**Product**
A battery-powered multirotor cargo drone that folds up for transport.

**Who needs it, and why**
Survey, mountain-hut and building crews carry tools and supplies to places without a road. They arrive by van and fly short hops.

**Goals and targets**
- Payload: 15 kg, tied on with 25 mm webbing; boxes up to 280 mm wide, 250 mm high and 400 mm long.
- Hover with full payload: 0.14 h (about 8 minutes), on about 5.5 kW.
- Continuous thrust: at least 1.5 times the take-off weight, for gusts.
- With one motor lost, enough lift remains to land with full payload.
- Mass with battery, without cargo: 32 kg at most, so that two people can lift it.
- In the van: 1.4 × 1.4 m, 0.7 m high. In flight: 3 m across at most.
- Folded and unfolded without tools; ready in 5 minutes.
- Hard landing: three times the take-off weight, all on one side.

**Safety and service**
- The pilot can cut all motors by radio, and the crew can lock them out on the ground. Navigation and radio stay on.
- A motor can be changed without soldering.

**Environment and interfaces**
- Dry-weather flying from dusty, uneven ground.
- 44.4 V nominal, to suit the crews' chargers.

**Business**
- 200 a year.
- A premium professional tool: reliability comes before price, but waste doesn't pay.
- The maker is a small precision metalworking shop. It can't lay up or cut carbon fibre, and the volume carries only a few cheap tools.

The designer's answer:

## What 47 kg in the air asks for

At the limits, 32 kg of craft and 15 kg of cargo weigh 461 N. Gusts need 1.5 times that, 692 N continuous. A hard landing puts 3 × 461 / 2 = 692 N into each of two legs.

## Choosing the layout

| Choice | Taken | Rejected | Why it loses |
|---|---|---|---|
| Rotors | Six of 762 mm | Four of 762 mm | 4 × 119 = 476 N, only 1.03 times the weight |
| | | Eight of 762 mm | Motor circle grows from 875 to over 995 mm radius; two more of everything |
| Fold | Sideways, halfway along the arm | Down, at the hub's edge | 680 mm of arm under a hub 492 mm above the ground |
| Motors | Under the arms | On top | The wake would strike the tubes |
| Hub | Two metal plates | Carbon plates | The shop can't cut them |

Four larger rotors could lift the load, but not in balance after one fails. With six, the opposite rotor is shut down too, and four still give 476 N. Neighbours turn opposite ways and their tips pass 875 − 762 = 113 mm apart.

## Motor against propeller

| Thrust per rotor | Propeller needs | Motor gives |
|---|---|---|
| 119 N continuous | 4.3 N·m at 3,900 rpm | 4.5 N·m |
| 226 N for 30 s | 8.3 N·m at 5,300 rpm | 9 N·m |

Direct drive suits these speeds: 160 rpm/V × 44.4 V gives 7,100 rpm free. Thrust passes from the shaft's collar through the lower 6001 bearing into the stator carrier. A wave spring preloads the upper bearing.

Our estimated mass is 30.6 kg with all leads, so hover takes 75 N per rotor. Ideal power through a 0.456 m² disc is 609 W, or 3.65 kW for six. At an estimated 56% overall efficiency that is 6.5 kW. The pack weighs about 7.4 kg and holds 44.4 × 27 = 1,199 Wh, and 80% of it lasts 8.8 minutes. A 22 Ah pack would bring the craft down to 29 kg and hover to 6.5 × (44 / 45.6)^1.5 = 6.2 kW, but 80% of its 977 Wh would last only 7.6 minutes.

Each blade pulls with 0.064 kg × (555 rad/s)² × about 0.15 m = 3.0 kN, taken as 3.2 kN. It turns on a 14 mm post held at both ends, by the hub's bar and by a keeper. Spin throws the blades open, and for transport they lie along the arm.

## The arm as a beam with a hinge in it

Full thrust bends the tube at the outer root clamp's face with 226 N × 0.683 m = 154 N·m. A 30 × 26 mm carbon tube has a section modulus of 1,155 mm³, so the stress is 134 MPa. The tube alone bends 11 mm at the motor.

At the fold, 226 N × 0.425 m = 96 N·m. Two vertical 8 mm pins, 52 mm apart, join a fork and a tongue. The cheeks' middles are 33 mm apart, so each pin carries 96 / 0.033 / 2 = 1.45 kN per cheek, 29 MPa in shear. One pin is the hinge. The other pulls out by hand and is kept by an R-clip.

Four nested disc springs press the hinge with 4 kN. Their friction, an estimated 7.6 N·m, keeps a folded arm where it is put. The fold stops at 105°, with each pod beside the next arm. The outermost blade root is then 624 mm from the centre.

## Two plates and twelve grips

Two 3 mm plates stand 50 mm apart. Split clamps at radii 93 and 178 mm hold each tube. The outer one sees 226 × 782 / 85 = 2.08 kN, or 1.04 kN for each of its two M4 bolts. Two dowels at the inner clamp set the arm's radius and roll.

## Power across a hinge

Each arm's two power leads and signal cable run inside the tubes. Loose twists store the slack for the fold. A 17 mm conduit, fast in the tongue and sliding in the fork, guides them across.

The controller sits in the pod, straight above the motor, and plugs onto its three phase pins. At continuous thrust the pack gives 280 A, through 35 mm² leads and a solid-state main switch. The switch has two enable inputs in series, one for the radio and one for a latching button.

The flight controller's deck weighs about 0.2 kg on four balls of 0.7 N/mm. It swings at 19 Hz, well below the rotors' 42 Hz in hover without cargo and 88 Hz at full thrust.

## Legs, pack and cargo

Four legs splay 15° onto two skids. Two cross tubes tie them together and carry the tray. The pack, 290 mm long, stands on the tray between two lips, and the cargo hangs below it, where the lowest bolt ends are 310 mm above the ground. In a hard landing, the leg below its knee bends with 692 N × 85 mm = 59 N·m, which is 96 MPa in a 25 × 22 mm tube. The skid, a tube of the same section, stands on its end sleeves and bends more: 692 N × 136 mm = 94 N·m, or 153 MPa.

## Who makes what

At 200 a year, milling and turning need no tools of their own. Only the clamp halves (4,800 a year), the tube caps (3,600) and the lenses earn a die or a small mould.

| Pieces | Material | Process, and what it asks |
|---|---|---|
| Hub plates | 7075-T6 | Routed flat, all holes from one side |
| Root clamps, tube caps | 6061-T6 | Extruded: one constant section, then sawn and drilled; the caps' flanges are milled to shape |
| Fold fork and tongue, propeller hub | 7075-T6 | Milled; the fork's slot is open at both sides for the cutter |
| Pod housing and lid, leg sockets, knees, tees | 6061-T6 | Milled |
| Stator carrier, rotor bell | 6061-T6 | Turned, then milled |
| Rotor ring | S235 steel | Turned; it must carry flux |
| Hinge and lock pins, rotor shaft | 420 stainless | Turned, hardened, ground |
| Blade keeper | 7075-T6 | Laser-cut, sockets milled |
| Tray | 5052-H32 | Laser-cut and bent, with reliefs at the bends |
| Hinge bushes | Phosphor bronze | Turned |
| Plate spacers, button holder | 6061-T6 | Turned |
| Shaft retainer | 303 stainless | Turned |
| Button holder's foot | Acetal | Turned |
| Skid sleeves | EPDM rubber | Sawn from tube |
| Lamp lens | Polycarbonate | Moulded, 2° draft |
| Lid gasket | Silicone | Laser-cut |
| Deck | Phenolic laminate | Routed |
| Controller and distribution boards | FR4 | Circuit boards; the distribution board is coated once its sockets are soldered |

Bought: carbon tubes cut and drilled, blades, stators and magnets, vent screens, bearings, battery, main switch, connectors, avionics, springs and fasteners.

## Building and servicing it

Rotors, folds and pods are built first and joined into arms, with the leads drawn through. The switch, distribution board and leg sockets go onto the lower plate. The arms are laid on their dowels and plugged in, and the upper plate is bolted down. Deck, legs, tray, battery and propellers follow.

To change a motor, one takes off the propeller and lid, loosens the two power leads and pushes them back, takes out the board's four screws, lifts the controller off the phase pins and undoes the four screws under it.

## Against the brief

| Target | Verdict |
|---|---|
| Thrust 1.5 times the weight with 15 kg | Calculated, 714 / 447 N = 1.60; thrust to be measured |
| Lift with one motor lost | Lift: calculated, 476 against 447 N; thrust to be measured. Control is to be tested, as heading can't be held independently |
| 0.14 h on 5.5 kW | Time: calculated, 8.8 minutes; to be tested. Power: missed, 6.5 kW; can the buyer accept that? |
| 32 kg | Estimated, 30.6 kg; to be weighed |
| Folded 1.4 × 1.4 × 0.7 m | Met: 1.25 m across, 0.63 m high |
| 3 m in flight | Met: 2.51 m |
| Cargo box and webbing | Met: 310 mm high for 250, and 319 mm between the legs at that height for 280; open at both ends for 400; the tray's slots are 32 mm long for 25 mm webbing |
| Uneven ground | 310 − 250 = 60 mm stays free under the tallest box, and the skids are 500 mm apart; tipping on a slope has to be worked out |
| Hard landing | To be tested; only the leg and skid tubes are worked out, and the sockets, knees, tees, tray and bolts must be first |
| No tools, 5 minutes | No tools: met, as clips, pins and blades move by hand. Time: to be tested |
| Motor cut-off and lock-out | Met: radio or button alone opens the main switch, whose unswitched output still feeds navigation and radio |
| Motor change without soldering | Met: the phase pins plug in |
| Dust | Pods closed, to be tested; missed at the hub, which lets dust in until its hatch, drain hole and rim get covers, and at the vented motors, which let in what is finer than 0.4 mm |
| 44.4 V | Met: 12 cells of 3.7 V |
| Shop's limits | Met: two dies, one small mould, no carbon work |
| Cost | Not costed |

The trade-offs, some of them still open:
- Metal hub plates are heavier than carbon ones. Hover would stay below 8 minutes on 22 Ah, and the 27 Ah pack that mends this adds 1.4 kg.
- The hub is open above its distribution board, so dust gets in and rain must be avoided. The board is coated and its terminal's screws are capped. Grit wider than the 0.5 mm air gap could jam a motor, so a mesh with 0.4 mm openings covers the vents, and the slit above each rotor is 0.4 mm. That costs cooling: the air leaves through 121 mm², where a 1 mm slit would give it 302 mm².
- All six motors can give full thrust together for only 10 s, because of the supply.
- The button can't be reached over turning rotors. In flight, only the radio stops them. If its link fails, the radio is set to keep the main switch on while the flight controller lands the craft and then stops the rotors itself.
- Lock pins and clips come right off and can be lost, and an arm flown without its pin can fold. Each pin needs a wire lanyard that lets it clear the tongue but not leave the fork, and each clip one too short to reach a blade. Where to anchor them, so that a folding arm can't catch them, has still to be worked out.
- Nothing ties the stowed blades down, so loose foam holders for the van must come with the craft; they are still to be drawn.
- To fold one arm alone, the blades on the arm it comes to lie beside must first be turned outward.

What comes next; the model below has no lanyards yet, and all five points hold up its release:
1. Tether the fold's loose parts, draw the blades' foam holders, and try out a lost link.
2. Weigh the craft, measure the thrust and hover.
3. Cover the hub's hatch, drain hole and rim, measure the motors' heat behind their screens, and see what fine dust does to them and to the board; if it harms the motors, their mesh must be finer.
4. Ask the buyer about the power, and cost the craft.
5. Work out the rest of the landing gear and the tipping, then test a hard landing, control with one motor lost, the pods against dust and the 5 minutes.

design.py (build123d, millimetres) builds the pieces and their assembly, and ends with product, the parts list, where each made piece names the folder of its shop programs. Its other words: bodies: what moves as one, the first standing still; joins: how the copies of a body hold; joints: a tree, each at 0 in the pose drawn; stops: copies that meet at the end of a range; cables: drawn only; order: each copy with the way it comes from, and how far; show: about six seconds of the product at work; bends: pressed aside as the other moves; carries: the load of its use; yearly: how many are made in a year; spec: the ratings, loads, sizes and flows of such a product; drives: what moves each axis; tools: tool points with their payload; balances: it walks, flies, swims or balances. Part 1 of 3:

FILE: design.py
"""Heavy-lift folding cargo hexacopter: plate hub, six tube arms with mid-span folds, motors and propellers under the arms."""

import math

from build123d import *


# Arms
ARMS = 6
MOTOR_R, FOLD_R = 875, 450
TUBE_D, TUBE_BORE, TUBE_L = 30, 26, 358

# Screw holes
PITCH = {3: 0.5, 4: 0.7, 5: 0.8, 8: 1.25}
CLEAR = {3: 3.4, 4: 4.5, 5: 5.5}
LEAD_IN = 0.5

HUB_R, HUB_EDGE, PLATE_T, HUB_GAP = 195, 86, 3, 50
HATCH_D, DRAIN_D = 136, 60
CLAMP_RS, CLAMP_BOLT_Y = (93, 178), 21
CLAMP_L, CLAMP_W, CLAMP_WALL, CLAMP_COLUMN = 28, 52, 2.5, 10
SLIT = 1  # between the halves of every tube clamp, so that the screws squeeze the tube
SPACER_R, SPACER_D, SPACER_BORE, SPACER_CHAMFER, RIM_BOLT_X = 168, 8, 5, 0.3, 25
WASHER_D, WASHER_T = 16, 1.2
DOWEL_D, DOWEL_L, DOWEL_SLIP, DOWEL_SEAT_D = 5, 16, 0.03, 4.98  # ISO 2338 m6, pressed into the inner clamps: they key each tube to both plates

# Tube cradle and cap, alike on fork, tongue and pod
CRADLE_L, SHELL_D, FLANGE_W = 44, 38, 53
CRADLE_T, CAP_T, CAP_L, CRADLE_BLEND = 8, 6, 42, 8.5
CAP_SCREW_DX, CAP_SCREW_Y = 24, 22
WAIST_R, WAIST_Y, EAR_R = 9, 19.5, 7
PILOT_L, CABLE_BORE = 4, 18  # a tube's chamfered end, h9, goes so far into an H8 pilot
KEY_D, KEY_L, DOG_D, DOG_L, DOG_SLIP = 5, 8, 3.5, 2.5, 0.05  # an ISO 4028 screw under each cradle clocks and keeps the tube

# Fold
FOLD_ANGLE = 105  # a pod then lies beside the next arm
HEAD_L, PIN_Y, PIN_D, LUG_R, KNUCKLE_R = 16, 26, 8, 8, 7.5
FORK_H, FORK_CHAMFER, SLOT_PLAY, STOP_RELIEF = 41, 5, 0.2, 0.02
TONGUE_H, TONGUE_FACE_Y, NECK_GAP = 24.6, 12, 0.5
FOLD_BORE, LINER_BORE, LINER_L, CONDUIT_D, CONDUIT_IN = 20, 17.6, 4, 17, 70  # the leads' conduit is fast in the tongue and slides in the fork
NOTCH_X, NOTCH_R = -12, 14  # keeps the tongue's stop face away from the conduit
BUSH_D, BUSH_L, BUSH_FLANGE_D, BUSH_FLANGE_T, BUSH_SEAT_D, BUSH_SEAT_L, BUSH_CHAMFER = 10, 9, 13, 1, 13.4, 0.8, 0.3
PIN_PLAY, PRESS, BUSH_BORE = 0.04, 0.04, PIN_D + 0.03  # a bush's bore closes by 0.02 as it is pressed in
PIN_HEAD_D, PIN_HEAD_H, PIN_FLATS, PIN_TAIL, PIN_THREAD_L, UNDER_HEAD_R = 12, 4, 10, 16, 13, 0.5
DISCS, DISC_D, DISC_BORE, DISC_T, DISC_CONE, DISC_WASHER_T = 4, 16, 8.2, 0.9, 0.09, 1.6  # DIN 2093 A16 as fitted: nested, they press with 4 kN
KNOB_D, KNOB_H, LOCK_TAIL, LOCK_CHAMFER = 13, 9, 7, 0.8
LOCK_TAPER = LOCK_CHAMFER / math.tan(math.radians(15))  # the tip draws the three holes into line
CLIP_WIRE, CLIP_L, CLIP_HOLE_D, CLIP_DROP = 1.6, 36, 2, 2.6  # R-clip DIN 11024
THRUST_FACE = TONGUE_H / 2 - BUSH_SEAT_L + BUSH_FLANGE_T
FLANK = FOLD_ANGLE - 45 - math.degrees(math.acos(KNUCKLE_R / math.hypot(LUG_R, LUG_R)))  # meets the fork's corner when folded

# Pod housing and lid; heights count from the tube's axis
POD_D, POD_TOP, POD_BOTTOM, POD_WALL, POD_FLOOR = 96, 19, -19, 3, -14
POD_NECK, POD_BLEND = 59, 8.5
LID_SCREW_R, LID_BOSS_R, POCKET_BLEND, LID_THREAD = 43, 4.5, 6.5, 8
GASKET_T, GASKET_SET, GASKET_W, GASKET_EAR, LID_STOP_D = 1, 0.8, 3.5, 5, 5  # the lid is screwed down on four stops that stand in the gasket's holes
LID_T, CROWN_H, CROWN_FOOT_R, CROWN_TOP_R, DISH_D, DISH_DEPTH = 2, 5, 38, 26, 30, 1.5
LENS_X, LENS_L, LENS_W, LENS_H, LENS_WALL, LENS_DRAFT, LENS_ROUND, LENS_SEAT = -31, 42, 16, 17, 1.6, 2, 6, 1.2
LENS_PLAY, LENS_LEDGE = 0.3, 2
LID_Z = POD_TOP + GASKET_SET

# Leads in each arm, as diameter and angle round the tube's axis; their rubber seals have their size before fitting
ARM_LEADS, ROOT_BUNDLE_R, FOLD_BUNDLE_R, POD_BUNDLE_R = [(6.3, 0), (6.3, 180), (3, 90)], 5, 3.5, 4.5
GROMMET_L, POD_GROMMET_D, ROOT_GROMMET_BORE, WIRE_SEAL_D = 10, 19.2, 21, 7.5

# Motor: 36 slots, 40 magnets, two sealed 6001 C3 bearings
STATOR_D, STATOR_BORE, STACK, STACK_TOP, SLOTS = 86, 56, 25, -23, 36
YOKE_T, TOOTH_W, SHOE_T, SLOT_MOUTH, END_TURN = 3, 3.2, 1.5, 2, 2.5
STATOR_FLAT = 27  # from the axis; it brings the phase pins under their holes
MAGNETS, MAGNET_T, MAGNET_GAP, AIR_GAP = 40, 2.5, 1, 0.5
RING_BORE, RING_TOP, RING_CHAMFER = STATOR_D + 2 * (AIR_GAP + MAGNET_T), -19.4, 0.3  # the slit under the pod is narrower than the air gap
BELL_TOP, BELL_T, BELL_LIP, BELL_LIP_T, BELL_CHAMFER = -52, 4, 3, 2.5, 2
VENTS, VENT_R, VENT_W, VENT_ARC = 6, 32, 14, 24
SCREEN_D, SCREEN_BORE, SCREEN_T = 86, 42, 0.4  # a ring of mesh, glued over the vents inside the bell
BEARING_BORE, BEARING_D, BEARING_W, BEARING_RING_D = 12, 28, 8, 17.1
SEAT_D, JOURNAL_D = BEARING_D - 0.01, BEARING_BORE + 0.005  # M7 and k5 for the fixed bearing; the sprung one sits on j5 and slides in H7
CARRIER_TOP, CARRIER_BOTTOM, CARRIER_SHOULDER_D, SPIGOT_D, RIB_D = -16, -45, 59, 32, 23
CARRIER_SCREW_R, CARRIER_THREAD, CARRIER_HOLE_R, CARRIER_HOLE_D, SPIGOT_DEPTH = 22, 10, 21.5, 9, 5.5
SHAFT_TOP, COLLAR_D, COLLAR_L, SHAFT_FLANGE_D, SHAFT_PILOT_L, SHAFT_THREAD = -18, 16.5, 1.5, 32, 7, 10
SPRING_D, SPRING_BORE, SPRING_T, SPRING_H = 27.6, 23, 0.3, 1.4
RETAINER_D, RETAINER_T = 17, 3.5
GLUE = 0.06  # play of a bonded seat, on the diameter
BELL_BOTTOM, LIP_R = BELL_TOP - BELL_T, (RING_BORE - GLUE) / 2
RIB_TOP = SHAFT_TOP - BEARING_W - SPRING_H

# Speed controller
ESC_D, ESC_T, ESC_LIFT, ESC_NOTCH_R, ESC_NOTCH_AT = 84, 1.6, 4, 10, 47
ESC_SCREWS, ESC_SIGNAL, BOARD_HOLE_D = [(0, 37), (0, -37), (-37, 0), (37, 9)], (-18, -29), 3.2
PHASE_HOLES, PHASE_HOLE_D = [(30, -17), (34.5, 0), (30, 17)], 7
PHASE_PIN_D, PHASE_SOCKET_D, PHASE_SOCKET_L, PHASE_SOCKET_HOLE = 5, 7, 8, 7.1  # the board plugs onto the motor's three pins
TERMINAL_X, TERMINAL_L, TERMINAL_H, TERMINAL_PITCH, TERMINAL_HOLE_D = -22.5, 13, 17, 10, 4.2
HEAT_PAD_X, HEAT_PAD_W, HEAT_PAD_L, HEAT_PAD_T, HEAT_PAD_SET = 15, 16, 66, 1, 0.8  # under the bridge, on a bed that rises from the pod's floor
WELL_L, WELL_W, SCREW_WELL_D = 50, 18, 11  # in the bed, for the phase pins and for one of the motor's screws
ESC_TOP, BED_Z = POD_FLOOR + ESC_LIFT + ESC_T, POD_FLOOR + ESC_LIFT - HEAT_PAD_SET

# Folding propeller, 762 mm: 119 N at 3900 rpm and 4.3 N m, 226 N at 5300 rpm and 8.3 N m; heights count down from the bell
PIVOT_R, PIVOT_D, PIVOT_PLAY, PROP_SCREW_R = 37, 14, 0.1, 12
BAR_T, BAR_END_R, BLOCK_L, BLOCK_W, BLOCK_R = 5, 14, 34, 32, 4
KEEPER_T, KEEPER_RECESS_D, KEEPER_SOCKET, SOCKET_PLAY = 4, 23, 1.5, 0.05  # the keeper takes the pivots' free ends, and half of the blades' pull
THRUST_WASHER_D, THRUST_WASHER_T, SHIM_T, PIVOT_WASHER_BORE, ROCK = 28, 2.5, 1, 15, 0.3  # a root lifts by ROCK, and the shim then meets the keeper
WAVE_D, WAVE_BORE, WAVE_T, WAVE_H = 22, 15.2, 0.25, 0.9
ROOT_R, ROOT_T, ROOT_L, BLADE_STEP = 19, 8, 19, 25  # a blade pulls with 3.2 kN at full speed
PROP_HUB_H = BAR_T + THRUST_WASHER_T + ROOT_T + SHIM_T + ROCK
KEEPER_RECESS = WAVE_H - ROCK
PIVOT_H = PROP_HUB_H + KEEPER_RECESS + KEEPER_SOCKET
STOP_X, STOP_Y = PIVOT_R - BLOCK_L / 2 + BLOCK_R, BLOCK_W / 2 - BLOCK_R
FLARE = math.acos((ROOT_R + BLOCK_R) / math.hypot(STOP_X, STOP_Y)) - math.atan2(STOP_Y, STOP_X)  # meets the hub's block at 90 degrees
ROOT_HALF = ROOT_R / math.cos(FLARE) + ROOT_L * math.tan(FLARE)
BLADE_ROWS = [  # chord ahead of and behind the pivot line, thickness, nose, trailing edge, blade angle
    (ROOT_HALF, ROOT_HALF, ROOT_T, ROOT_T, ROOT_T, 0),
    (23, 28, 7.6, 4, 3, 10),
    (25, 35, 7.2, 1.8, 1, 17),
    (25, 37, 6.8, 1.4, 0.8, 18),
    (24, 36, 6.3, 1.3, 0.8, 16.5),
    (23, 34, 5.8, 1.2, 0.8, 15),
    (22, 32, 5.3, 1.2, 0.8, 13.5),
    (20, 30, 4.8, 1.1, 0.8, 12),
    (19, 27, 4.3, 1.1, 0.8, 11),
    (17, 24, 3.8, 1, 0.8, 10),
    (15, 21, 3.3, 1, 0.8, 9.5),
    (13, 18, 2.8, 1, 0.8, 9),
    (10, 15, 2.3, 1, 0.8, 8.5),
    (2, 11, 1.6, 1, 0.8, 8),
]
AEROFOIL = [(0, 0), (0.04, 0.35), (0.12, 0.72), (0.3, 1), (0.5, 0.9), (0.75, 0.52), (1, 0)]  # along the chord, rise of the back
SPLAY = {(0, -1): 25}

# Landing gear
LEG_D, LEG_BORE, LEG_L, LEG_SPLAY, SKID_L = 25, 22, 470, 15, 560
LEG_SEAT_D, STEM_D, STEM_FLATS = 25.1, 31, 30
GEAR_HOLE_D, GEAR_BOLT_INSET = 4.2, 14  # one M4 bolt across each tube's end, so that legs and skids come off
SOCKET_L, SOCKET_W, SOCKET_R, SOCKET_BOLT_X, SOCKET_BOLT_Y = 56, 42, 6, 22, 15
WEDGE, SOCKET_STEM, SOCKET_FLOOR, SOCKET_THREAD = 15, 46, 4, 11
TEE_R, TEE_L, TEE_STEM, TEE_FLOOR = 16, 40, 54, 15
SLEEVE_D, SLEEVE_L = 40, 110
KNEE_DOWN, KNEE_BEND, KNEE_STEM, KNEE_SEAT, CROSS_L = 161, 18, 42, 40, 290  # two cross tubes tie the legs together and carry the tray
LEG_X, LEG_Y = SPACER_R * math.cos(math.radians(30)) - SOCKET_BOLT_X, SPACER_R / 2 - SOCKET_BOLT_Y
LEG_REACH = SOCKET_FLOOR + LEG_L + TEE_FLOOR
SKID_X = LEG_X + LEG_REACH * math.sin(math.radians(LEG_SPLAY))
HUB_UNDER = SLEEVE_D / 2 + LEG_REACH * math.cos(math.radians(LEG_SPLAY))
ARM_Z = HUB_UNDER + PLATE_T + HUB_GAP / 2
HUB_FLOOR, HUB_CEILING, HUB_TOP = -HUB_GAP / 2, HUB_GAP / 2, HUB_GAP / 2 + PLATE_T

# Tray for battery and cargo
TRAY_W, TRAY_L, TRAY_T, TRAY_R, TRAY_BOLT_X = 276, 310, 3, 14, 126
BATTERY_W, BATTERY_L, BATTERY_H, BATTERY_R, BATTERY_PLAY = 156, 290, 116, 6, 2
LIP_W, LIP_H, BEND_R, RELIEF_W = 120, 14, 4, 4  # the pack drops in between two lips
WINDOW_L, WINDOW_W, WINDOW_PITCH = 124, 42, 72
STRAP_Y, STRAP_W, STRAP_T, SLOT_W, SLOT_L = 36, 25, 1.5, 6, 32
CARGO_SLOT_XS, CARGO_SLOT_Y = (98, 116), 104  # in pairs beside the pack: a cargo strap goes up one slot and down the next
BEND_Y = (BATTERY_L + BATTERY_PLAY) / 2 - BEND_R
CROSS_Z = HUB_FLOOR - PLATE_T - KNEE_DOWN * math.cos(math.radians(LEG_SPLAY)) - KNEE_BEND * math.sin(math.radians(LEG_SPLAY))
KNEE_X = LEG_X + KNEE_DOWN * math.sin(math.radians(LEG_SPLAY)) - KNEE_BEND * math.cos(math.radians(LEG_SPLAY))
TRAY_TOP = CROSS_Z + STEM_FLATS / 2 + TRAY_T

# Power path
VOLTS, ARM_AMPS, TOTAL_AMPS, MAIN_LEAD_D = 44.4, 75, 280, 12  # the main leads have 35 mm2
PDB_R, PDB_T, PDB_LIFT, PDB_SCREW_R = 68, 2.4, 10, 58
PDB_LOOM, PDB_AUX_IN, PDB_AUX_OUT = (0, 52), (0, -8), (0, -45)
LUG_Y, LUG_L, LUG_H, LUG_PITCH, LUG_LEAD_Z, LUG_HOLE_D = -60, 16, 19, 16, 7, 7
OUTLET_R, OUTLET_L, OUTLET_W, OUTLET_H, OUTLET_PITCH, OUTLET_HOLE_D = 33, 14, 28, 12, 15, 5  # upright, with 7 mm contacts and three signal pins between them
PLUG_L, PLUG_H, PLUG_NOSE, PLUG_WALL = 24, 12, 10, 1.5
POWER_X, SWITCH_Y, SWITCH_L, SWITCH_W, SWITCH_H, SWITCH_SCREWS = -5, -128, 76, 40, 28, [(-32, -14), (32, 14), (-32, 14), (32, -14)]
INLET_Y, INLET_W, INLET_L, INLET_H, INLET_PITCH, INLET_SCREWS = -179, 50, 30, 24, 20, [(-18, 10), (18, 10)]  # contacts of 12 mm
MAIN_PLUG_L, MAIN_PLUG_NOSE, SWITCH_PORT_Z, FOOT_THREAD = 34, 20, 21, 8
SWITCH_AT, INLET_AT, PDB_TOP = (POWER_X, SWITCH_Y), (POWER_X, INLET_Y), HUB_FLOOR + PDB_LIFT + PDB_T

DECK_L, DECK_W, DECK_T, DECK_R, BUFFER_AT = 152, 94, 3, 10, 78
BUFFER_D, BUFFER_H, BUFFER_WALL, BUFFER_NECK, BUFFER_HEAD, BUFFER_HEAD_H = 14, 10, 1.2, 7, 9, 2  # hollow balls: the deck swings at 19 Hz, the rotors turn at 50 to 88
FC_X, FC_L, FC_W, FC_H, FC_HOLES = 28, 54, 62, 22, 45  # holes: the usual 45 mm board pattern
GNSS_X, GNSS_D, GNSS_H, GNSS_HOLES = -35, 62, 17, 30.5
BEC_AT, BEC_L, BEC_W, BEC_H, BEC_HOLES = (66, 8), 16, 32, 22, 22
RADIO_R, RADIO_L, RADIO_W, RADIO_H, RADIO_HOLES, EAR_T, PILLAR_H = 106, 64, 36, 12, 76, 2, 10
AERIAL_AT, AERIAL_TURN, AERIAL_L, AERIAL_W, AERIAL_TIP, AERIAL_HOLES = (54, -62), 233, 84, 30, 10, (56, 76)
STOP_AT, HOLDER_D, HOLDER_BORE, HOLDER_H, HOLDER_ROOF, HOLDER_CHAMFER = (76, -98), 32, 20, 32, 4, 3
HOLDER_SCREW_R, HOLDER_THREAD, STOP_WIRE_D, SEAL_D, SEAL_T = 13, 8, 12, 36, 5
BUTTON_BARREL, BUTTON_PITCH, BUTTON_HEAD, BUTTON_HEAD_H, BUTTON_D, BUTTON_TRAVEL, BUTTON_DEPTH = 12, 0.75, 14, 1.5, 9, 1.5, 18
COMPASS_AT, COMPASS_EARS, COMPASS_EAR_R, COMPASS_FOOT_T, COMPASS_BOSS_D, COMPASS_BOSS_H = (-14, 128), [(-29, 6), (0, -17), (29, 6)], 6, 3, 16, 14
MAST_D, MAST_H, COMPASS_D, COMPASS_H = 6, 66, 24, 12
DECK_TOP = HUB_TOP + BUFFER_H + DECK_T
HOLDER_TOP = HUB_TOP + SEAL_T + HOLDER_H

UP, DOWN = (Align.CENTER, Align.CENTER, Align.MIN), (Align.CENTER, Align.CENTER, Align.MAX)
SIDES = (1, -1)


def turned(x, y, angle):
    c, s = math.cos(math.radians(angle)), math.sin(math.radians(angle))
    return x * c - y * s, x * s + y * c


def circle_of(radius, count, start=0):
    return [turned(radius, 0, start + 360 * k / count) for k in range(count)]


def corners(x, y):
    return [(sx * x, sy * y) for sx in SIDES for sy in SIDES]


def shifted(at, spots):
    return [(at[0] + x, at[1] + y) for x, y in spots]


# Hole patterns
ARM_ANGLES = [360 * k / ARMS for k in range(ARMS)]
CLAMP_BOLTS = [turned(r, s * CLAMP_BOLT_Y, a) for a in ARM_ANGLES for r in CLAMP_RS for s in SIDES]
DOWELS = circle_of(CLAMP_RS[0], ARMS)
LEG_BOLTS = [spot for sx, sy in ((1, 1), (-1, -1), (1, -1)) for spot in corners(LEG_X + sx * SOCKET_BOLT_X, LEG_Y + sy * SOCKET_BOLT_Y)]
LEG_SCREWS = corners(LEG_X - SOCKET_BOLT_X, LEG_Y + SOCKET_BOLT_Y)
RIM_BOLTS = [(s * RIM_BOLT_X, -s * SPACER_R) for s in SIDES]
TRAY_BOLTS = corners(TRAY_BOLT_X, LEG_Y)
COMPASS_SCREWS = shifted(COMPASS_AT, COMPASS_EARS)
PDB_SCREWS = corners(*turned(PDB_SCREW_R, 0, 30))
PDB_SUPPLY = [(s * LUG_PITCH / 2, LUG_Y) for s in SIDES]
ESC_SUPPLY = [(TERMINAL_X, s * TERMINAL_PITCH / 2) for s in SIDES]
OUTLET_PINS = [[turned(OUTLET_R, s * OUTLET_PITCH / 2, a) for s in SIDES] for a in ARM_ANGLES]
BUFFERS = corners(*turned(BUFFER_AT, 0, 30))
UNIT_SCREWS = shifted(SWITCH_AT, SWITCH_SCREWS) + shifted(INLET_AT, INLET_SCREWS)
DECK_SCREWS = shifted((FC_X, 0), corners(FC_HOLES / 2, FC_HOLES / 2)) + shifted((GNSS_X, 0), circle_of(GNSS_HOLES / 2, 2)) + shifted(BEC_AT, circle_of(BEC_HOLES / 2, 2, 90))
PILLARS = [turned(RADIO_R, s * RADIO_HOLES / 2, ARM_ANGLES[4]) for s in SIDES] + shifted(AERIAL_AT, [turned(x, 0, AERIAL_TURN) for x in AERIAL_HOLES])
HOLDER_SCREWS = circle_of(HOLDER_SCREW_R, 2, 30)
CAP_SCREWS = corners(CAP_SCREW_DX / 2, CAP_SCREW_Y)
LID_SCREWS = circle_of(LID_SCREW_R, 4, 45)
CARRIER_SCREWS = circle_of(CARRIER_SCREW_R, 4)
CARRIER_HOLES = circle_of(CARRIER_HOLE_R, 4, 30) + circle_of(CARRIER_HOLE_R, 4, 60)
PROP_SCREWS = circle_of(PROP_SCREW_R, 4, 45)
PIVOTS = circle_of(PIVOT_R, 2)
SOCKET_BOLTS = corners(SOCKET_BOLT_X, SOCKET_BOLT_Y)


# Shared features


def spun(outline):
    """A body of revolution about z from its (radius, height) outline."""
    with BuildPart() as body:
        with BuildSketch(Plane.XZ):
            Polygon(*outline, align=None)
        revolve(axis=Axis.Z)
    return body.part


def drilled_depth(d, thread):
    return thread + 3 * PITCH[d]


def tapped(d, thread):
    """A blind tapped hole from z = 0 down: the thread, the core hole beyond it and the drill's point."""
    core, depth = (d - PITCH[d]) / 2, drilled_depth(d, thread)
    return spun([(0, 0), (d / 2, 0), (d / 2, -thread), (core, -thread), (core, -depth), (0, -depth - core * math.tan(math.radians(20)))])


def bore(d, depth):
    """A flat-bottomed bore from z = 0 down, with its lead-in."""
    return spun([(0, 0), (d / 2 + LEAD_IN, 0), (d / 2, -LEAD_IN), (d / 2, -depth), (0, -depth)])


def countersunk(d, depth):
    """A clearance hole from z = 0 down for an ISO 10642 head."""
    head = 1.12 * d
    return spun([(0, 0), (head, 0), (CLEAR[d] / 2, CLEAR[d] / 2 - head), (CLEAR[d] / 2, -depth), (0, -depth)])


def tangent_point(centre, radius, angle):
    return tuple(c + v for c, v in zip(centre, turned(radius, 0, angle)))


# Hub


def hub_outline():
    with BuildSketch() as outline:
        Polygon(*[turned(HUB_R, s * HUB_EDGE / 2, a) for a in ARM_ANGLES for s in (-1, 1)], align=None)
        fillet(outline.vertices(), 10)
    return outline.sketch


UPPER_HOLES = {CLEAR[4]: CLAMP_BOLTS + LEG_BOLTS + RIM_BOLTS + COMPASS_SCREWS, CLEAR[3]: PILLARS + shifted(STOP_AT, HOLDER_SCREWS), BUFFER_NECK: BUFFERS, DOWEL_D + DOWEL_SLIP: DOWELS}
LOWER_HOLES = {CLEAR[4]: CLAMP_BOLTS + LEG_BOLTS + RIM_BOLTS + LEG_SCREWS, CLEAR[3]: PDB_SCREWS + UNIT_SCREWS, DOWEL_D + DOWEL_SLIP: DOWELS}


def make_upper_plate():
    with BuildPart() as plate:
        extrude(hub_outline(), amount=PLATE_T)
        Hole(HATCH_D / 2)
        with Locations(STOP_AT):
            Hole(STOP_WIRE_D / 2 + 2)  # the holder's foot keeps the lead off its edge
        for d, spots in UPPER_HOLES.items():
            with Locations(*spots):
                Hole(d / 2)
    return plate.part


def make_lower_plate():
    with BuildPart() as plate:
        extrude(hub_outline(), amount=PLATE_T)
        Hole(DRAIN_D / 2)
        for d, spots in LOWER_HOLES.items():
            with Locations(*spots):
                Hole(d / 2)
    return plate.part


def root_clamp_section():
    """The extrusion: a saddle between two bolt columns, under a bar that bears on the plate."""
    with BuildSketch() as hollow:
        with Locations((0, (HUB_GAP / 2 - CLAMP_WALL) / 2)):
            Rectangle(CLAMP_W - 2 * CLAMP_COLUMN, HUB_GAP / 2 - CLAMP_WALL)
        Circle(TUBE_D / 2 + CLAMP_WALL, mode=Mode.SUBTRACT)
        fillet(hollow.vertices(), 1.5)
    with BuildSketch() as section:
        with Locations((0, SLIT / 2)):
            Rectangle(CLAMP_W, (HUB_GAP - SLIT) / 2, align=(Align.CENTER, Align.MIN))
        Circle(TUBE_D / 2, mode=Mode.SUBTRACT)
        fillet(section.vertices(), 0.5)
        add(hollow.sketch, mode=Mode.SUBTRACT)
    return section.sketch


def make_root_clamp():
    with BuildPart() as clamp:
        extrude(Plane.YZ * root_clamp_section(), amount=CLAMP_L / 2, both=True)
        with Locations(*circle_of(CLAMP_BOLT_Y, 2, 90)):
            Hole(CLEAR[4] / 2)
        Hole(DOWEL_SEAT_D / 2)
    return clamp.part


def make_plate_spacer():
    with BuildPart() as spacer:
        Cylinder(SPACER_D / 2, HUB_GAP, align=UP)
        chamfer(spacer.edges().filter_by(GeomType.CIRCLE), SPACER_CHAMFER)
        Hole(SPACER_BORE / 2)
    return spacer.part


# Arm


def flange_plan(length, rounded):
    """The screw flanges seen from above, waisted between the screws; rounded names the ends that are free."""
    with BuildSketch() as plan:
        Rectangle(length, FLANGE_W)
        fillet([v for v in plan.vertices() if math.copysign(1, v.X) in rounded], EAR_R)
        with Locations(*circle_of(WAIST_Y + WAIST_R, 2, 90)):
            Circle(WAIST_R, mode=Mode.SUBTRACT)
    return plan.sketch


def shell_section(flange, blend):
    """Half a sleeve with its two flanges."""
    with BuildSketch() as section:
        Circle(SHELL_D / 2)
        with Locations((0, SLIT / 2)):
            Rectangle(FLANGE_W, flange, align=(Align.CENTER, Align.MIN))
            Rectangle(2 * FLANGE_W, SHELL_D, align=(Align.CENTER, Align.MAX), mode=Mode.SUBTRACT)
        fillet([v for v in section.vertices() if abs(v.Y - SLIT / 2 - flange) < 0.01 and abs(v.X) < SHELL_D / 2], blend)
        Circle(TUBE_D / 2, mode=Mode.SUBTRACT)
    return section.sketch


def cradle():
    """The lower half of a tube clamp, from x = 0 toward +x."""
    with BuildPart() as half:
        extrude(Plane((0, 0, 0), (0, -1, 0), (1, 0, 0)) * shell_section(CRADLE_T, CRADLE_BLEND), amount=CRADLE_L)
        extrude(Pos(CRADLE_L / 2, 0) * flange_plan(CRADLE_L, [1]), amount=SHELL_D, both=True, mode=Mode.INTERSECT)
        with Locations((CRADLE_L / 2, 0)):
            Hole(KEY_D / 2)
            with Locations(*CAP_SCREWS):
                Hole(2)
    return half.part


def tube_way(d, length):
    """The tube's pilot and the cable bore behind it, from x = 0 toward -x."""
    with BuildPart() as way:
        with Locations(Rot(0, 90, 0)):
            Cylinder(TUBE_D / 2, PILOT_L, align=DOWN)
            Cylinder(d / 2, length, align=DOWN)
    return way.part


def make_tube_cap():
    with BuildPart() as cap:
        extrude(Plane.YZ * shell_section(CAP_T, 0.5), amount=CAP_L / 2, both=True)
        extrude(flange_plan(CAP_L, SIDES), amount=SHELL_D, mode=Mode.INTERSECT)
        with Locations(*CAP_SCREWS):
            Hole(CLEAR[4] / 2)
    return cap.part


def make_fold_fork():
    with BuildPart() as fork:
        with BuildSketch() as plan:
            with Locations(((LUG_R - HEAD_L) / 2, 0)):
                Rectangle(LUG_R + HEAD_L, 2 * (PIN_Y + LUG_R))
            fillet(plan.vertices().group_by(Axis.X)[-1], LUG_R)
            chamfer(plan.vertices().group_by(Axis.X)[0], FORK_CHAMFER)
        extrude(amount=FORK_H / 2, both=True)
        with Locations((0, 0, -THRUST_FACE)):
            Box(2 * (LUG_R + STOP_RELIEF), 4 * PIN_Y, 2 * THRUST_FACE + SLOT_PLAY, align=UP, mode=Mode.SUBTRACT)  # its floor is the stop, straight and folded
        with Locations(Location((-HEAD_L, 0, 0), (0, 0, 180))):
            add(cradle())
            add(tube_way(FOLD_BORE, HEAD_L), mode=Mode.SUBTRACT)
        with Locations(*[(0, s * PIN_Y, FORK_H / 2) for s in SIDES]):
            add(bore(PIN_D, FORK_H), mode=Mode.SUBTRACT)
        with Locations((0, -PIN_Y, FORK_H / 2)):
            add(bore(PIN_HEAD_D, FORK_H / 2), mode=Mode.SUBTRACT)
    return fork.part


def tongue_plan():
    hinge, lock = (0, -PIN_Y), (0, PIN_Y)
    reach = PIN_Y - TONGUE_FACE_Y
    nose = math.degrees(math.atan2(reach, -LUG_R) + math.acos(KNUCKLE_R / math.hypot(LUG_R, reach)))
    back = [PIN_Y + (r - HEAD_L * math.sin(math.radians(FLANK))) / math.cos(math.radians(FLANK)) for r in (KNUCKLE_R, LUG_R)]
    with BuildSketch() as plan:
        with BuildLine():
            knuckle = CenterArc(hinge, KNUCKLE_R, nose, 270 + FLANK - nose)
            lug = CenterArc(lock, LUG_R, 90 - FLANK, 90 + FLANK)
            Polyline(knuckle @ 1, (HEAD_L, -back[0]), (HEAD_L, back[1]), lug @ 0)
            Polyline(lug @ 1, (-LUG_R, -TONGUE_FACE_Y), knuckle @ 0)
        make_face()
        with Locations((NOTCH_X, 0)):
            Circle(NOTCH_R, mode=Mode.SUBTRACT)
    return plan.sketch


def make_fold_tongue():
    with BuildPart() as tongue:
        extrude(tongue_plan(), amount=TONGUE_H / 2, both=True)
        with Locations((HEAD_L, 0, 0)):
            Box(HEAD_L - LUG_R - NECK_GAP, SHELL_D, SHELL_D, align=(Align.MAX, Align.CENTER, Align.CENTER))
            add(cradle())
            add(tube_way(FOLD_BORE, HEAD_L + LUG_R), mode=Mode.SUBTRACT)
        with Locations((0, PIN_Y, TONGUE_H / 2)):
            add(bore(PIN_D, TONGUE_H), mode=Mode.SUBTRACT)
        for turn in (0, 180):
            with Locations(Pos(0, -PIN_Y) * Rot(turn, 0, 0) * Pos(0, 0, TONGUE_H / 2)):
                Cylinder(BUSH_SEAT_D / 2, BUSH_SEAT_L, align=DOWN, mode=Mode.SUBTRACT)
                Cylinder(BUSH_D / 2, TONGUE_H, align=DOWN, mode=Mode.SUBTRACT)
    return tongue.part


def make_hinge_bush():
    with BuildPart() as bush:
        Cylinder((BUSH_D + PRESS) / 2, BUSH_L, align=DOWN)
        chamfer(bush.edges().sort_by(Axis.Z)[0], BUSH_CHAMFER)
        Cylinder(BUSH_FLANGE_D / 2, BUSH_FLANGE_T, align=UP)
        with Locations((0, 0, BUSH_FLANGE_T)):
            add(bore(BUSH_BORE, BUSH_FLANGE_T + BUSH_L), mode=Mode.SUBTRACT)
    return bush.part


def make_hinge_pin():
    """Its head runs in the upper cheek and presses the tongue onto the lower one, so that the arm stays where it is put."""
    with BuildPart() as pin:
        with Locations((0, 0, THRUST_FACE)):
            Cylinder((PIN_D - PIN_PLAY) / 2, THRUST_FACE + FORK_H / 2 + PIN_TAIL, align=DOWN)  # its end is threaded M8
            Cylinder((PIN_HEAD_D - PIN_PLAY) / 2, FORK_H / 2 - THRUST_FACE + PIN_HEAD_H, align=UP)
        fillet(pin.edges().filter_by(GeomType.CIRCLE).group_by(Axis.Z)[1].sort_by(SortBy.RADIUS)[0], UNDER_HEAD_R)
        chamfer(pin.edges().sort_by(Axis.Z)[0], LOCK_CHAMFER)
        chamfer(pin.edges().sort_by(Axis.Z)[-1], LEAD_IN)
        with BuildSketch(Plane.XY.offset(FORK_H / 2)):
            Circle(PIN_HEAD_D)
            Rectangle(PIN_FLATS, PIN_HEAD_D + 1, mode=Mode.SUBTRACT)
        extrude(amount=PIN_HEAD_H, mode=Mode.SUBTRACT)
    return pin.part


def make_lock_pin():
    r, tip = (PIN_D - PIN_PLAY) / 2, -FORK_H - LOCK_TAIL
    with BuildPart() as pin:
        add(spun([(0, tip), (r - LOCK_CHAMFER, tip), (r, tip + LOCK_TAPER), (r, 0), (0, 0)]))
        Cylinder(KNOB_D / 2, KNOB_H, align=UP)  # knurled
        fillet(pin.edges().filter_by(GeomType.CIRCLE).group_by(Axis.Z)[2].sort_by(SortBy.RADIUS)[0], UNDER_HEAD_R)
        chamfer(pin.edges().sort_by(Axis.Z)[-1], LOCK_CHAMFER)
        with Locations(Location((0, 0, -FORK_H - CLIP_DROP), (0, 90, 0))):
            Hole(CLIP_HOLE_D / 2)
    return pin.part


# Pod


def pod_pocket():
    with BuildSketch() as pocket:
        Circle(POD_D / 2 - POD_WALL)
        with Locations(*LID_SCREWS):
            Circle(LID_BOSS_R, mode=Mode.SUBTRACT)
        fillet([v for v in pocket.vertices() if abs(v.Y) > 1 and math.hypot(v.X, v.Y) > POD_D / 2 - POD_WALL - 0.01], POCKET_BLEND)
    return pocket.sketch


def pod_sump():
    """The deep part of the pocket, under the controller's small parts."""
    with BuildSketch() as sump:
        add(pod_pocket())
        split(bisect_by=Plane.YZ.offset(HEAT_PAD_X - HEAT_PAD_W / 2), keep=Keep.BOTTOM)
        fillet(sump.vertices().group_by(Axis.X)[-1], POCKET_BLEND)
    return sump.sketch


def phase_well():
    with BuildSketch() as well:
        with Locations((HEAT_PAD_X + (HEAT_PAD_W + WELL_W) / 2, 0)):
            SlotOverall(WELL_L, WELL_W, rotation=90)
    return well.sketch


def make_pod_housing():
    with BuildPart() as pod:
        with BuildSketch(Plane.XY.offset(POD_BOTTOM)) as plan:
            Circle(POD_D / 2)
            Rectangle(POD_NECK, FLANGE_W, align=(Align.MAX, Align.CENTER))
            fillet([v for v in plan.vertices() if -POD_D / 2 < v.X < 0], POD_BLEND)
        extrude(amount=POD_TOP - POD_BOTTOM)
        for floor, outline in ((BED_Z, pod_pocket()), (POD_FLOOR, pod_sump()), (POD_FLOOR, phase_well())):
            extrude(Plane.XY.offset(floor) * outline, amount=POD_TOP - floor, mode=Mode.SUBTRACT)
        with Locations((*CARRIER_SCREWS[0], POD_FLOOR)):
            Cylinder(SCREW_WELL_D / 2, BED_Z - POD_FLOOR, align=UP, mode=Mode.SUBTRACT)
        with Locations(Location((-POD_NECK, 0, 0), (0, 0, 180))):
            add(cradle())
            add(tube_way(CABLE_BORE, POD_NECK / 2), mode=Mode.SUBTRACT)
        with Locations(Location((0, 0, POD_BOTTOM), (180, 0, 0))):
            add(bore(SPIGOT_D, SPIGOT_DEPTH), mode=Mode.SUBTRACT)
        with Locations(*[(x, y, POD_FLOOR) for x, y in CARRIER_SCREWS]):
            add(countersunk(4, POD_FLOOR - POD_BOTTOM), mode=Mode.SUBTRACT)
        with Locations(*[(x, y, LID_Z) for x, y in LID_SCREWS]):
            Cylinder(LID_STOP_D / 2, GASKET_SET, align=DOWN)
            add(tapped(3, LID_THREAD), mode=Mode.SUBTRACT)
        with Locations(*PHASE_HOLES):
            Hole(PHASE_HOLE_D / 2)
        with Locations(*ESC_SCREWS):
            Hole(1.5)
    return pod.part


def gasket_window():
    with BuildSketch() as window:
        Circle(POD_D / 2 - GASKET_W)
        with Locations(*LID_SCREWS):
            Circle(GASKET_EAR, mode=Mode.SUBTRACT)
        fillet([v for v in window.vertices() if abs(v.Y) > 1 and math.hypot(v.X, v.Y) > POD_D / 2 - GASKET_W - 0.01], POCKET_BLEND)
    return window.sketch


def make_lid_gasket():
    with BuildPart() as gasket:
        Cylinder(POD_D / 2, GASKET_T, align=UP)
        extrude(gasket_window(), amount=GASKET_T, mode=Mode.SUBTRACT)
        with Locations(*LID_SCREWS):
            Hole(LID_STOP_D / 2 + 0.1)
    return gasket.part


def make_pod_lid():
    with BuildPart() as lid:
        add(spun([(0, 0), (POD_D / 2, 0), (POD_D / 2, LID_T), (CROWN_FOOT_R, LID_T), (CROWN_TOP_R, CROWN_H), (0, CROWN_H)]))
        with Locations((0, 0, CROWN_H)):
            Cylinder(DISH_D / 2, DISH_DEPTH, align=DOWN, mode=Mode.SUBTRACT)
        with BuildSketch(Plane.XY.offset(LENS_SEAT)):
            with Locations((LENS_X, 0)):
                SlotOverall(LENS_L + LENS_PLAY, LENS_W + LENS_PLAY, rotation=90)
        extrude(amount=CROWN_H, mode=Mode.SUBTRACT)
        with BuildSketch():
            with Locations((LENS_X, 0)):
                SlotOverall(LENS_L - 2 * LENS_LEDGE, LENS_W - 2 * LENS_LEDGE, rotation=90)
        extrude(amount=CROWN_H, mode=Mode.SUBTRACT)
        with Locations(*LID_SCREWS):
            Hole(CLEAR[3] / 2)
    return lid.part


def lens_body(inset):
    with BuildPart() as body:
        with BuildSketch():
            SlotOverall(LENS_L - 2 * inset, LENS_W - 2 * inset, rotation=90)
        with BuildSketch(Plane.XY.offset(LENS_H - inset)):
            lean = 2 * (inset + (LENS_H - inset) * math.tan(math.radians(LENS_DRAFT)))
            SlotOverall(LENS_L - lean, LENS_W - lean, rotation=90)
        loft(ruled=True)
        fillet(body.edges().group_by(Axis.Z)[-1], LENS_ROUND - inset)
    return body.part


def make_lamp_lens():
    with BuildPart() as lens:
        add(lens_body(0))
        add(lens_body(LENS_WALL), mode=Mode.SUBTRACT)
    return lens.part


def esc_outline():
    with BuildSketch() as outline:
        Circle(ESC_D / 2)
        with Locations(*circle_of(ESC_NOTCH_AT, 4, 45)):
            Circle(ESC_NOTCH_R, mode=Mode.SUBTRACT)
    return outline.sketch


def make_speed_controller():
    with BuildPart() as board:
        extrude(esc_outline(), amount=ESC_T)
        with Locations(*ESC_SCREWS):
            Hole(BOARD_HOLE_D / 2)
        with Locations(*ESC_SUPPLY):
            Hole(TERMINAL_HOLE_D / 2)
        with Locations(*PHASE_HOLES):
            Hole(PHASE_SOCKET_HOLE / 2)
    return board.part


def make_heat_pad():
    with BuildPart() as pad:
        with BuildSketch():
            with Locations((HEAT_PAD_X, 0)):
                Rectangle(HEAT_PAD_W, HEAT_PAD_L)
            with Locations(CARRIER_SCREWS[0]):
                Circle(SCREW_WELL_D / 2, mode=Mode.SUBTRACT)
        extrude(amount=HEAT_PAD_T)
    return pad.part


# Motor

CARRIER_OUTSIDE = [((SPIGOT_D - 0.04) / 2 - LEAD_IN, CARRIER_TOP), ((SPIGOT_D - 0.04) / 2, CARRIER_TOP - LEAD_IN), ((SPIGOT_D - 0.04) / 2, POD_BOTTOM), (CARRIER_SHOULDER_D / 2, POD_BOTTOM), (CARRIER_SHOULDER_D / 2, STACK_TOP),
                   ((STATOR_BORE - GLUE) / 2, STACK_TOP), ((STATOR_BORE - GLUE) / 2, CARRIER_BOTTOM + LEAD_IN), ((STATOR_BORE - GLUE) / 2 - LEAD_IN, CARRIER_BOTTOM)]


def make_stator_carrier():
    with BuildPart() as carrier:
        add(spun([(RIB_D / 2, CARRIER_TOP), *CARRIER_OUTSIDE, (RIB_D / 2, CARRIER_BOTTOM)]))
        with Locations((0, 0, CARRIER_TOP)):
            add(bore(BEARING_D, CARRIER_TOP - RIB_TOP), mode=Mode.SUBTRACT)
        with Locations(Location((0, 0, CARRIER_BOTTOM), (180, 0, 0))):
            add(bore(SEAT_D, BEARING_W), mode=Mode.SUBTRACT)
        with Locations(*[(x, y, POD_BOTTOM) for x, y in CARRIER_SCREWS]):
            add(tapped(4, CARRIER_THREAD), mode=Mode.SUBTRACT)
        with Locations(*CARRIER_HOLES):
            Hole(CARRIER_HOLE_D / 2)
        with Locations((STATOR_FLAT - GLUE / 2, 0, STACK_TOP)):
            Box(STATOR_BORE, STATOR_BORE, STACK, align=(Align.MIN, Align.CENTER, Align.MAX), mode=Mode.SUBTRACT)
    return carrier.part


def make_stator_core():
    with BuildPart() as core:
        with BuildSketch(Plane.XY.offset(STACK_TOP)):
            Circle(STATOR_D / 2)
            Circle(STATOR_D / 2 - SHOE_T, mode=Mode.SUBTRACT)
            with PolarLocations(STATOR_D / 2, SLOTS, 180 / SLOTS):
                Rectangle(4 * SHOE_T, SLOT_MOUTH, mode=Mode.SUBTRACT)
            with PolarLocations((STATOR_D + STATOR_BORE) / 4, SLOTS):
                Rectangle((STATOR_D - STATOR_BORE) / 2 - SHOE_T, TOOTH_W)
            Circle(STATOR_BORE / 2 + YOKE_T)
            Circle(STATOR_BORE / 2, mode=Mode.SUBTRACT)
            with Locations((STATOR_FLAT, 0)):
                Rectangle(YOKE_T / 2, STATOR_BORE / 3, align=(Align.MIN, Align.CENTER))
        extrude(amount=-STACK)
    return core.part


def make_stator_windings():
    # The 36 coils are one solid
    inner, outer = STATOR_BORE / 2 + YOKE_T + 0.2, STATOR_D / 2 - SHOE_T - 0.2
    with BuildPart() as windings:
        with Locations((0, 0, STACK_TOP - STACK / 2)):
            Cylinder(outer, STACK + 2 * END_TURN)
            Cylinder(inner, STACK + 2 * END_TURN, mode=Mode.SUBTRACT)
            with PolarLocations((inner + outer) / 2, SLOTS):
                Box(2 * (outer - inner), TOOTH_W, STACK, mode=Mode.SUBTRACT)
        with Locations((0, 0, STACK_TOP + END_TURN), (0, 0, STACK_TOP - STACK - END_TURN)):
            with PolarLocations((inner + outer) / 2, SLOTS, 180 / SLOTS):
                Box(2 * (outer - inner), END_TURN, END_TURN, rotation=(45, 0, 0), mode=Mode.SUBTRACT)  # between the coils
        with Locations(*[(x, y, STACK_TOP + LEAD_IN) for x, y in PHASE_HOLES]):
            Cylinder(PHASE_PIN_D / 2, POD_FLOOR + ESC_LIFT + PHASE_SOCKET_L - STACK_TOP - LEAD_IN, align=UP)
        chamfer(windings.edges().group_by(Axis.Z)[-1], LEAD_IN)
    return windings.part


def make_magnet_ring():
    # The magnets and their cage are one solid
    with BuildPart() as magnets:
        with BuildSketch(Plane.XY.offset(STACK_TOP)):
            Circle((RING_BORE - GLUE) / 2)
            Circle(STATOR_D / 2 + AIR_GAP, mode=Mode.SUBTRACT)
            with PolarLocations(STATOR_D / 2 + AIR_GAP, MAGNETS):
                Rectangle(1.4 * MAGNET_T, MAGNET_GAP, mode=Mode.SUBTRACT)
        extrude(amount=-STACK)
    return magnets.part


def make_rotor_ring():
    with BuildPart() as ring:
        with Locations((0, 0, RING_TOP)):
            Cylinder(POD_D / 2, RING_TOP - BELL_TOP, align=DOWN)
        Hole(RING_BORE / 2)
        chamfer(ring.edges().filter_by(GeomType.CIRCLE), RING_CHAMFER)
    return ring.part


def make_rotor_bell():
    with BuildPart() as bell:
        add(spun([(BEARING_BORE / 2, BELL_BOTTOM), (POD_D / 2 - BELL_CHAMFER, BELL_BOTTOM), (POD_D / 2, BELL_BOTTOM + BELL_CHAMFER), (POD_D / 2, BELL_TOP), (LIP_R, BELL_TOP), (LIP_R, BELL_TOP + BELL_LIP - LEAD_IN),
                  (LIP_R - LEAD_IN, BELL_TOP + BELL_LIP), (LIP_R - BELL_LIP_T, BELL_TOP + BELL_LIP), (LIP_R - BELL_LIP_T, BELL_TOP), (BEARING_BORE / 2 + LEAD_IN, BELL_TOP), (BEARING_BORE / 2, BELL_TOP - LEAD_IN)]))
        with BuildSketch(Plane.XY.offset(BELL_BOTTOM)):
            for k in range(VENTS):
                SlotArc(Edge.make_circle(VENT_R, start_angle=360 * k / VENTS + 30 - VENT_ARC / 2, end_angle=360 * k / VENTS + 30 + VENT_ARC / 2), VENT_W)
        extrude(amount=BELL_T, dir=(0, 0, 1), mode=Mode.SUBTRACT)
        with Locations(*PROP_SCREWS):
            Hole(CLEAR[4] / 2)
    return bell.part


JOURNAL_TOP = CARRIER_BOTTOM + BEARING_W + LEAD_IN
SHAFT_JOURNAL = [(BEARING_BORE / 2 - LEAD_IN, SHAFT_TOP), (BEARING_BORE / 2, SHAFT_TOP - LEAD_IN), (BEARING_BORE / 2, JOURNAL_TOP + LEAD_IN), (JOURNAL_D / 2, JOURNAL_TOP), (JOURNAL_D / 2, CARRIER_BOTTOM),
                 (COLLAR_D / 2, CARRIER_BOTTOM), (COLLAR_D / 2, CARRIER_BOTTOM - COLLAR_L), (SHAFT_FLANGE_D / 2, CARRIER_BOTTOM - COLLAR_L)]
SHAFT_PILOT = [(SHAFT_FLANGE_D / 2, BELL_TOP), ((BEARING_BORE + PRESS) / 2, BELL_TOP), ((BEARING_BORE + PRESS) / 2, BELL_BOTTOM + LEAD_IN), ((BEARING_BORE - 0.06) / 2, BELL_BOTTOM),
               ((BEARING_BORE - 0.06) / 2, BELL_TOP - SHAFT_PILOT_L + LEAD_IN), ((BEARING_BORE - 0.06) / 2 - LEAD_IN, BELL_TOP - SHAFT_PILOT_L)]


def make_rotor_shaft():
    with BuildPart() as shaft:
        add(spun([(0, SHAFT_TOP), *SHAFT_JOURNAL, *SHAFT_PILOT, (0, BELL_TOP - SHAFT_PILOT_L)]))
        with Locations((0, 0, SHAFT_TOP)):
            add(tapped(5, SHAFT_THREAD), mode=Mode.SUBTRACT)
        with Locations(*PROP_SCREWS):
            Hole(2)
    return shaft.part


def make_shaft_retainer():
    with BuildPart() as retainer:
        Cylinder(RETAINER_D / 2, RETAINER_T, align=UP)
        with Locations((0, 0, RETAINER_T)):
            add(countersunk(5, RETAINER_T), mode=Mode.SUBTRACT)
    return retainer.part


# Propeller


def hub_bar():
    """The outline that hub and keeper share: round ends on flanks that run out from the centre block."""
    reach = PIVOT_R - BLOCK_L / 2
    lean = math.degrees(math.atan2(BLOCK_W / 2, -reach) - math.acos(BAR_END_R / math.hypot(reach, BLOCK_W / 2)))
    x, y = tangent_point((PIVOT_R, 0), BAR_END_R, lean)
    with BuildSketch() as bar:
        half = [(x, y), (BLOCK_L / 2, BLOCK_W / 2), (-BLOCK_L / 2, BLOCK_W / 2), (-x, y)]
        Polygon(*half, *[(-u, -v) for u, v in half], align=None)
        with Locations(*PIVOTS):
            Circle(BAR_END_R)
    return bar.sketch


def make_propeller_hub():
    with BuildPart() as hub:
        extrude(hub_bar(), amount=-BAR_T)
        with BuildSketch():
            RectangleRounded(BLOCK_L, BLOCK_W, BLOCK_R)
        extrude(amount=-PROP_HUB_H)
        with Locations(*PIVOTS):
            Cylinder(PIVOT_D / 2, PIVOT_H, align=DOWN)
        chamfer(hub.edges().group_by(Axis.Z)[0], BUSH_CHAMFER)
        add(bore(BEARING_BORE, PROP_HUB_H), mode=Mode.SUBTRACT)
        with Locations(*PROP_SCREWS):
            Hole(CLEAR[4] / 2)
        with Locations(*PIVOTS):
            Hole(2.5)
    return hub.part


def make_blade_keeper():
    with BuildPart() as keeper:
        extrude(hub_bar(), amount=KEEPER_T)
        with Locations(*PROP_SCREWS):
            Hole(CLEAR[4] / 2)
        with Locations(*[(x, y, KEEPER_T) for x, y in PIVOTS]):
            Cylinder(KEEPER_RECESS_D / 2, KEEPER_RECESS, align=DOWN, mode=Mode.SUBTRACT)
            Cylinder((PIVOT_D + SOCKET_PLAY) / 2, KEEPER_RECESS + KEEPER_SOCKET, align=DOWN, mode=Mode.SUBTRACT)
            Hole(CLEAR[5] / 2)
    return keeper.part


def blade_underside(station, y):
    """The height of the flat, twisted face; the root's underside is z = 0."""
    return (ROOT_T - BLADE_ROWS[station][2]) / 2 + y * math.tan(math.radians(BLADE_ROWS[station][5]))


def blade_section(station, hand):
    lead, trail, thick, nose, tail, _ = BLADE_ROWS[station]
    x, crown = ROOT_L + station * BLADE_STEP, []
    for u, rise in AEROFOIL:
        y, edge = lead - u * (lead + trail), nose + u * (tail - nose)
        crown.append(Vector(x, hand * y, blade_underside(station, y) + edge + rise * (thick - edge)))
    toe, heel = (Vector(x, hand * y, blade_underside(station, y)) for y in (lead, -trail))
    return Wire([Edge.make_line(toe, crown[0]), Edge.make_spline(crown, parameters=[u for u, _ in AEROFOIL]), Edge.make_line(crown[-1], heel), Edge.make_line(heel, toe)])


def blade(hand):
    """hand 1 turns anticlockwise seen from above, -1 is its mirror image."""
    # Skin, core and the eye's steel bush are one solid
    flare = math.degrees(FLARE)
    with BuildPart() as body:
        with BuildSketch():
            with BuildLine():
                eye = CenterArc((0, 0), ROOT_R, 90 + flare, 180 - 2 * flare)
                Polyline(eye @ 1, (ROOT_L, -ROOT_HALF), (ROOT_L, ROOT_HALF), eye @ 0)
            make_face()
        extrude(amount=ROOT_T)
        add(Solid.make_loft([blade_section(k, hand) for k in range(len(BLADE_ROWS))]))
        Hole((PIVOT_D + PIVOT_PLAY) / 2)
    return body.part


def make_left_blade():
    return blade(1)


def make_right_blade():
    return blade(-1)


# Landing gear and tray

LEG_AXIS, ACROSS = Rot(0, -LEG_SPLAY, 0), Rot(90, 0, 0)
KNEE_LEVEL = Pos(-KNEE_BEND, 0, 0) * Rot(0, LEG_SPLAY, 0)  # the cross tube's axis in a knee, whose z is the leg's
SOCKET_BOLT_DOWN, TEE_BOLT_UP = SOCKET_STEM - GEAR_BOLT_INSET, TEE_STEM - GEAR_BOLT_INSET
LEG_BOLTS_DOWN = (SOCKET_BOLT_DOWN, KNEE_DOWN, LEG_REACH - TEE_BOLT_UP)


def stem_section():
    """Round, with flats for the cross bolt's head and nut."""
    with BuildSketch() as section:
        Circle(STEM_D / 2)
        Rectangle(2 * STEM_D, STEM_FLATS, mode=Mode.INTERSECT)
    return section.sketch

def make_leg_socket():
    with BuildPart() as socket:
        with BuildSketch():
            RectangleRounded(SOCKET_L, SOCKET_W, SOCKET_R)
        extrude(amount=-SOCKET_STEM)
        with Locations(LEG_AXIS * Pos(0, 0, -WEDGE)):
            Box(3 * SOCKET_L, 3 * SOCKET_L, 2 * SOCKET_STEM, align=DOWN, mode=Mode.SUBTRACT)
        extrude(LEG_AXIS * Pos(0, 0, -SOCKET_STEM) * stem_section(), amount=SOCKET_STEM - WEDGE)
        with Locations(LEG_AXIS * Pos(0, 0, -SOCKET_BOLT_DOWN) * ACROSS):
            Hole(GEAR_HOLE_D / 2)
        with Locations(LEG_AXIS * Pos(0, 0, -SOCKET_STEM) * Rot(180, 0, 0)):
            add(bore(LEG_SEAT_D, SOCKET_STEM - SOCKET_FLOOR), mode=Mode.SUBTRACT)
        with Locations(*SOCKET_BOLTS):
            add(tapped(4, SOCKET_THREAD), mode=Mode.SUBTRACT)
    return socket.part


def make_skid_tee():
    with BuildPart() as tee:
        with BuildSketch(Plane.XZ):
            Circle(TEE_R)
            Rectangle(2 * TEE_R, TEE_R, align=(Align.CENTER, Align.MIN))
        extrude(amount=TEE_L / 2, both=True)
        extrude(Plane.XY.offset(TEE_R) * stem_section(), amount=TEE_STEM - TEE_R)
        with Locations(Pos(0, 0, TEE_BOLT_UP) * ACROSS):
            Hole(GEAR_HOLE_D / 2)
        with Locations((0, 0, TEE_STEM)):
            add(bore(LEG_SEAT_D, TEE_STEM - TEE_FLOOR), mode=Mode.SUBTRACT)
        for s in SIDES:
            with Locations(Location((0, -s * TEE_L / 2, 0), (s * 90, 0, 0))):
                add(bore(LEG_SEAT_D, TEE_L), mode=Mode.SUBTRACT)
    return tee.part


def make_skid_sleeve():
    return sleeve(SLEEVE_D, LEG_D, SLEEVE_L)


def knee_profile():
    """A square bar, bent by the legs' splay."""
    half, mitre = STEM_FLATS / 2, STEM_FLATS / 2 * math.tan(math.radians(LEG_SPLAY / 2))
    end = shifted((-KNEE_BEND, 0), [turned(-KNEE_STEM, s * half, -LEG_SPLAY) for s in SIDES])
    with BuildSketch(Plane.XZ) as profile:
        Polygon((STEM_D / 2, -half), (STEM_D / 2, half), (mitre - KNEE_BEND, half), *end, (-mitre - KNEE_BEND, -half), align=None)
        fillet(profile.vertices().group_by(Axis.X)[-1], SOCKET_R / 2)
    return profile.sketch


def make_brace_knee():
    with BuildPart() as knee:
        extrude(knee_profile(), amount=STEM_FLATS / 2, both=True)
        with Locations((0, 0, STEM_FLATS / 2)):
            add(bore(LEG_SEAT_D, STEM_FLATS), mode=Mode.SUBTRACT)
        with Locations(KNEE_LEVEL * Pos(-KNEE_STEM, 0, 0) * Rot(0, -90, 0)):
            add(bore(LEG_SEAT_D, KNEE_SEAT), mode=Mode.SUBTRACT)
        with Locations(ACROSS, KNEE_LEVEL * Pos(TRAY_BOLT_X - KNEE_X, 0, 0)):
            Hole(GEAR_HOLE_D / 2)
    return knee.part


def tray_plan(lip):
    """The floor, with tongues that reach so far beyond the start of their bends."""
    with BuildSketch() as plan:
        RectangleRounded(TRAY_W, TRAY_L, TRAY_R)
        with Locations(*circle_of(BEND_Y + TRAY_L / 2, 2, 90)):
            Rectangle(LIP_W + RELIEF_W, TRAY_L, mode=Mode.SUBTRACT)
        Rectangle(LIP_W, 2 * (BEND_Y + lip))
        with Locations(*corners((LIP_W + RELIEF_W) / 2, BEND_Y + SLOT_L / 2 - RELIEF_W)):
            SlotOverall(SLOT_L, RELIEF_W, rotation=90, mode=Mode.SUBTRACT)
        with GridLocations(1, WINDOW_PITCH, 1, 3):
            RectangleRounded(WINDOW_L, WINDOW_W, TRAY_R, mode=Mode.SUBTRACT)
        with Locations(*corners((BATTERY_W + STRAP_T) / 2, STRAP_Y), *[(s * x, y) for s in SIDES for x in CARGO_SLOT_XS for y in (-CARGO_SLOT_Y, 0, CARGO_SLOT_Y)]):
            SlotOverall(SLOT_L, SLOT_W, rotation=90, mode=Mode.SUBTRACT)
        with Locations(*TRAY_BOLTS):
            Circle(CLEAR[4] / 2, mode=Mode.SUBTRACT)
    return plan.sketch


def make_tray():
    with BuildPart() as tray:
        extrude(tray_plan(0), amount=TRAY_T)
        with BuildSketch(Plane.YZ):
            with Locations((BEND_Y, TRAY_T + BEND_R)):
                Circle(BEND_R + TRAY_T)
                Circle(BEND_R, mode=Mode.SUBTRACT)
                Rectangle(LIP_H, LIP_H, align=(Align.MIN, Align.MAX), mode=Mode.INTERSECT)
            with Locations((BEND_Y + BEND_R, TRAY_T + BEND_R)):
                Rectangle(TRAY_T, LIP_H - BEND_R, align=(Align.MIN, Align.MIN))
            mirror(about=Plane.YZ)
        extrude(amount=LIP_W / 2, both=True)
    return tray.part


# Electrics in and on the hub


def pdb_outline():
    with BuildSketch() as outline:
        RegularPolygon(PDB_R, ARMS, major_radius=False, rotation=30)
        fillet(outline.vertices(), 10)
    return outline.sketch


def make_distribution_board():
    with BuildPart() as board:
        extrude(pdb_outline(), amount=PDB_T)
        with Locations(*PDB_SCREWS):
            Hole(BOARD_HOLE_D / 2)
        with Locations(*PDB_SUPPLY):
            Hole(LUG_HOLE_D / 2)
        with Locations(*(pin for pins in OUTLET_PINS for pin in pins)):
            Hole(OUTLET_HOLE_D / 2)
    return board.part


DECK_HOLES = {BUFFER_NECK: BUFFERS, CLEAR[3]: DECK_SCREWS}


def make_deck():
    with BuildPart() as deck:
        with BuildSketch():
            RectangleRounded(DECK_L, DECK_W, DECK_R)
        extrude(amount=DECK_T)
        for d, spots in DECK_HOLES.items():
            with Locations(*spots):
                Hole(d / 2)
    return deck.part


def make_button_holder():
    with BuildPart() as holder:
        Cylinder(HOLDER_D / 2, HOLDER_H, align=UP)
        chamfer(holder.edges().sort_by(Axis.Z)[-1], HOLDER_CHAMFER)
        Cylinder(HOLDER_BORE / 2, HOLDER_H - HOLDER_ROOF, align=UP, mode=Mode.SUBTRACT)
        Hole(BUTTON_BARREL / 2)  # tapped M12 x 0.75 for a panel button
        with Locations(*[Location((x, y, 0), (180, 0, 0)) for x, y in HOLDER_SCREWS]):
            add(tapped(3, HOLDER_THREAD), mode=Mode.SUBTRACT)
    return holder.part
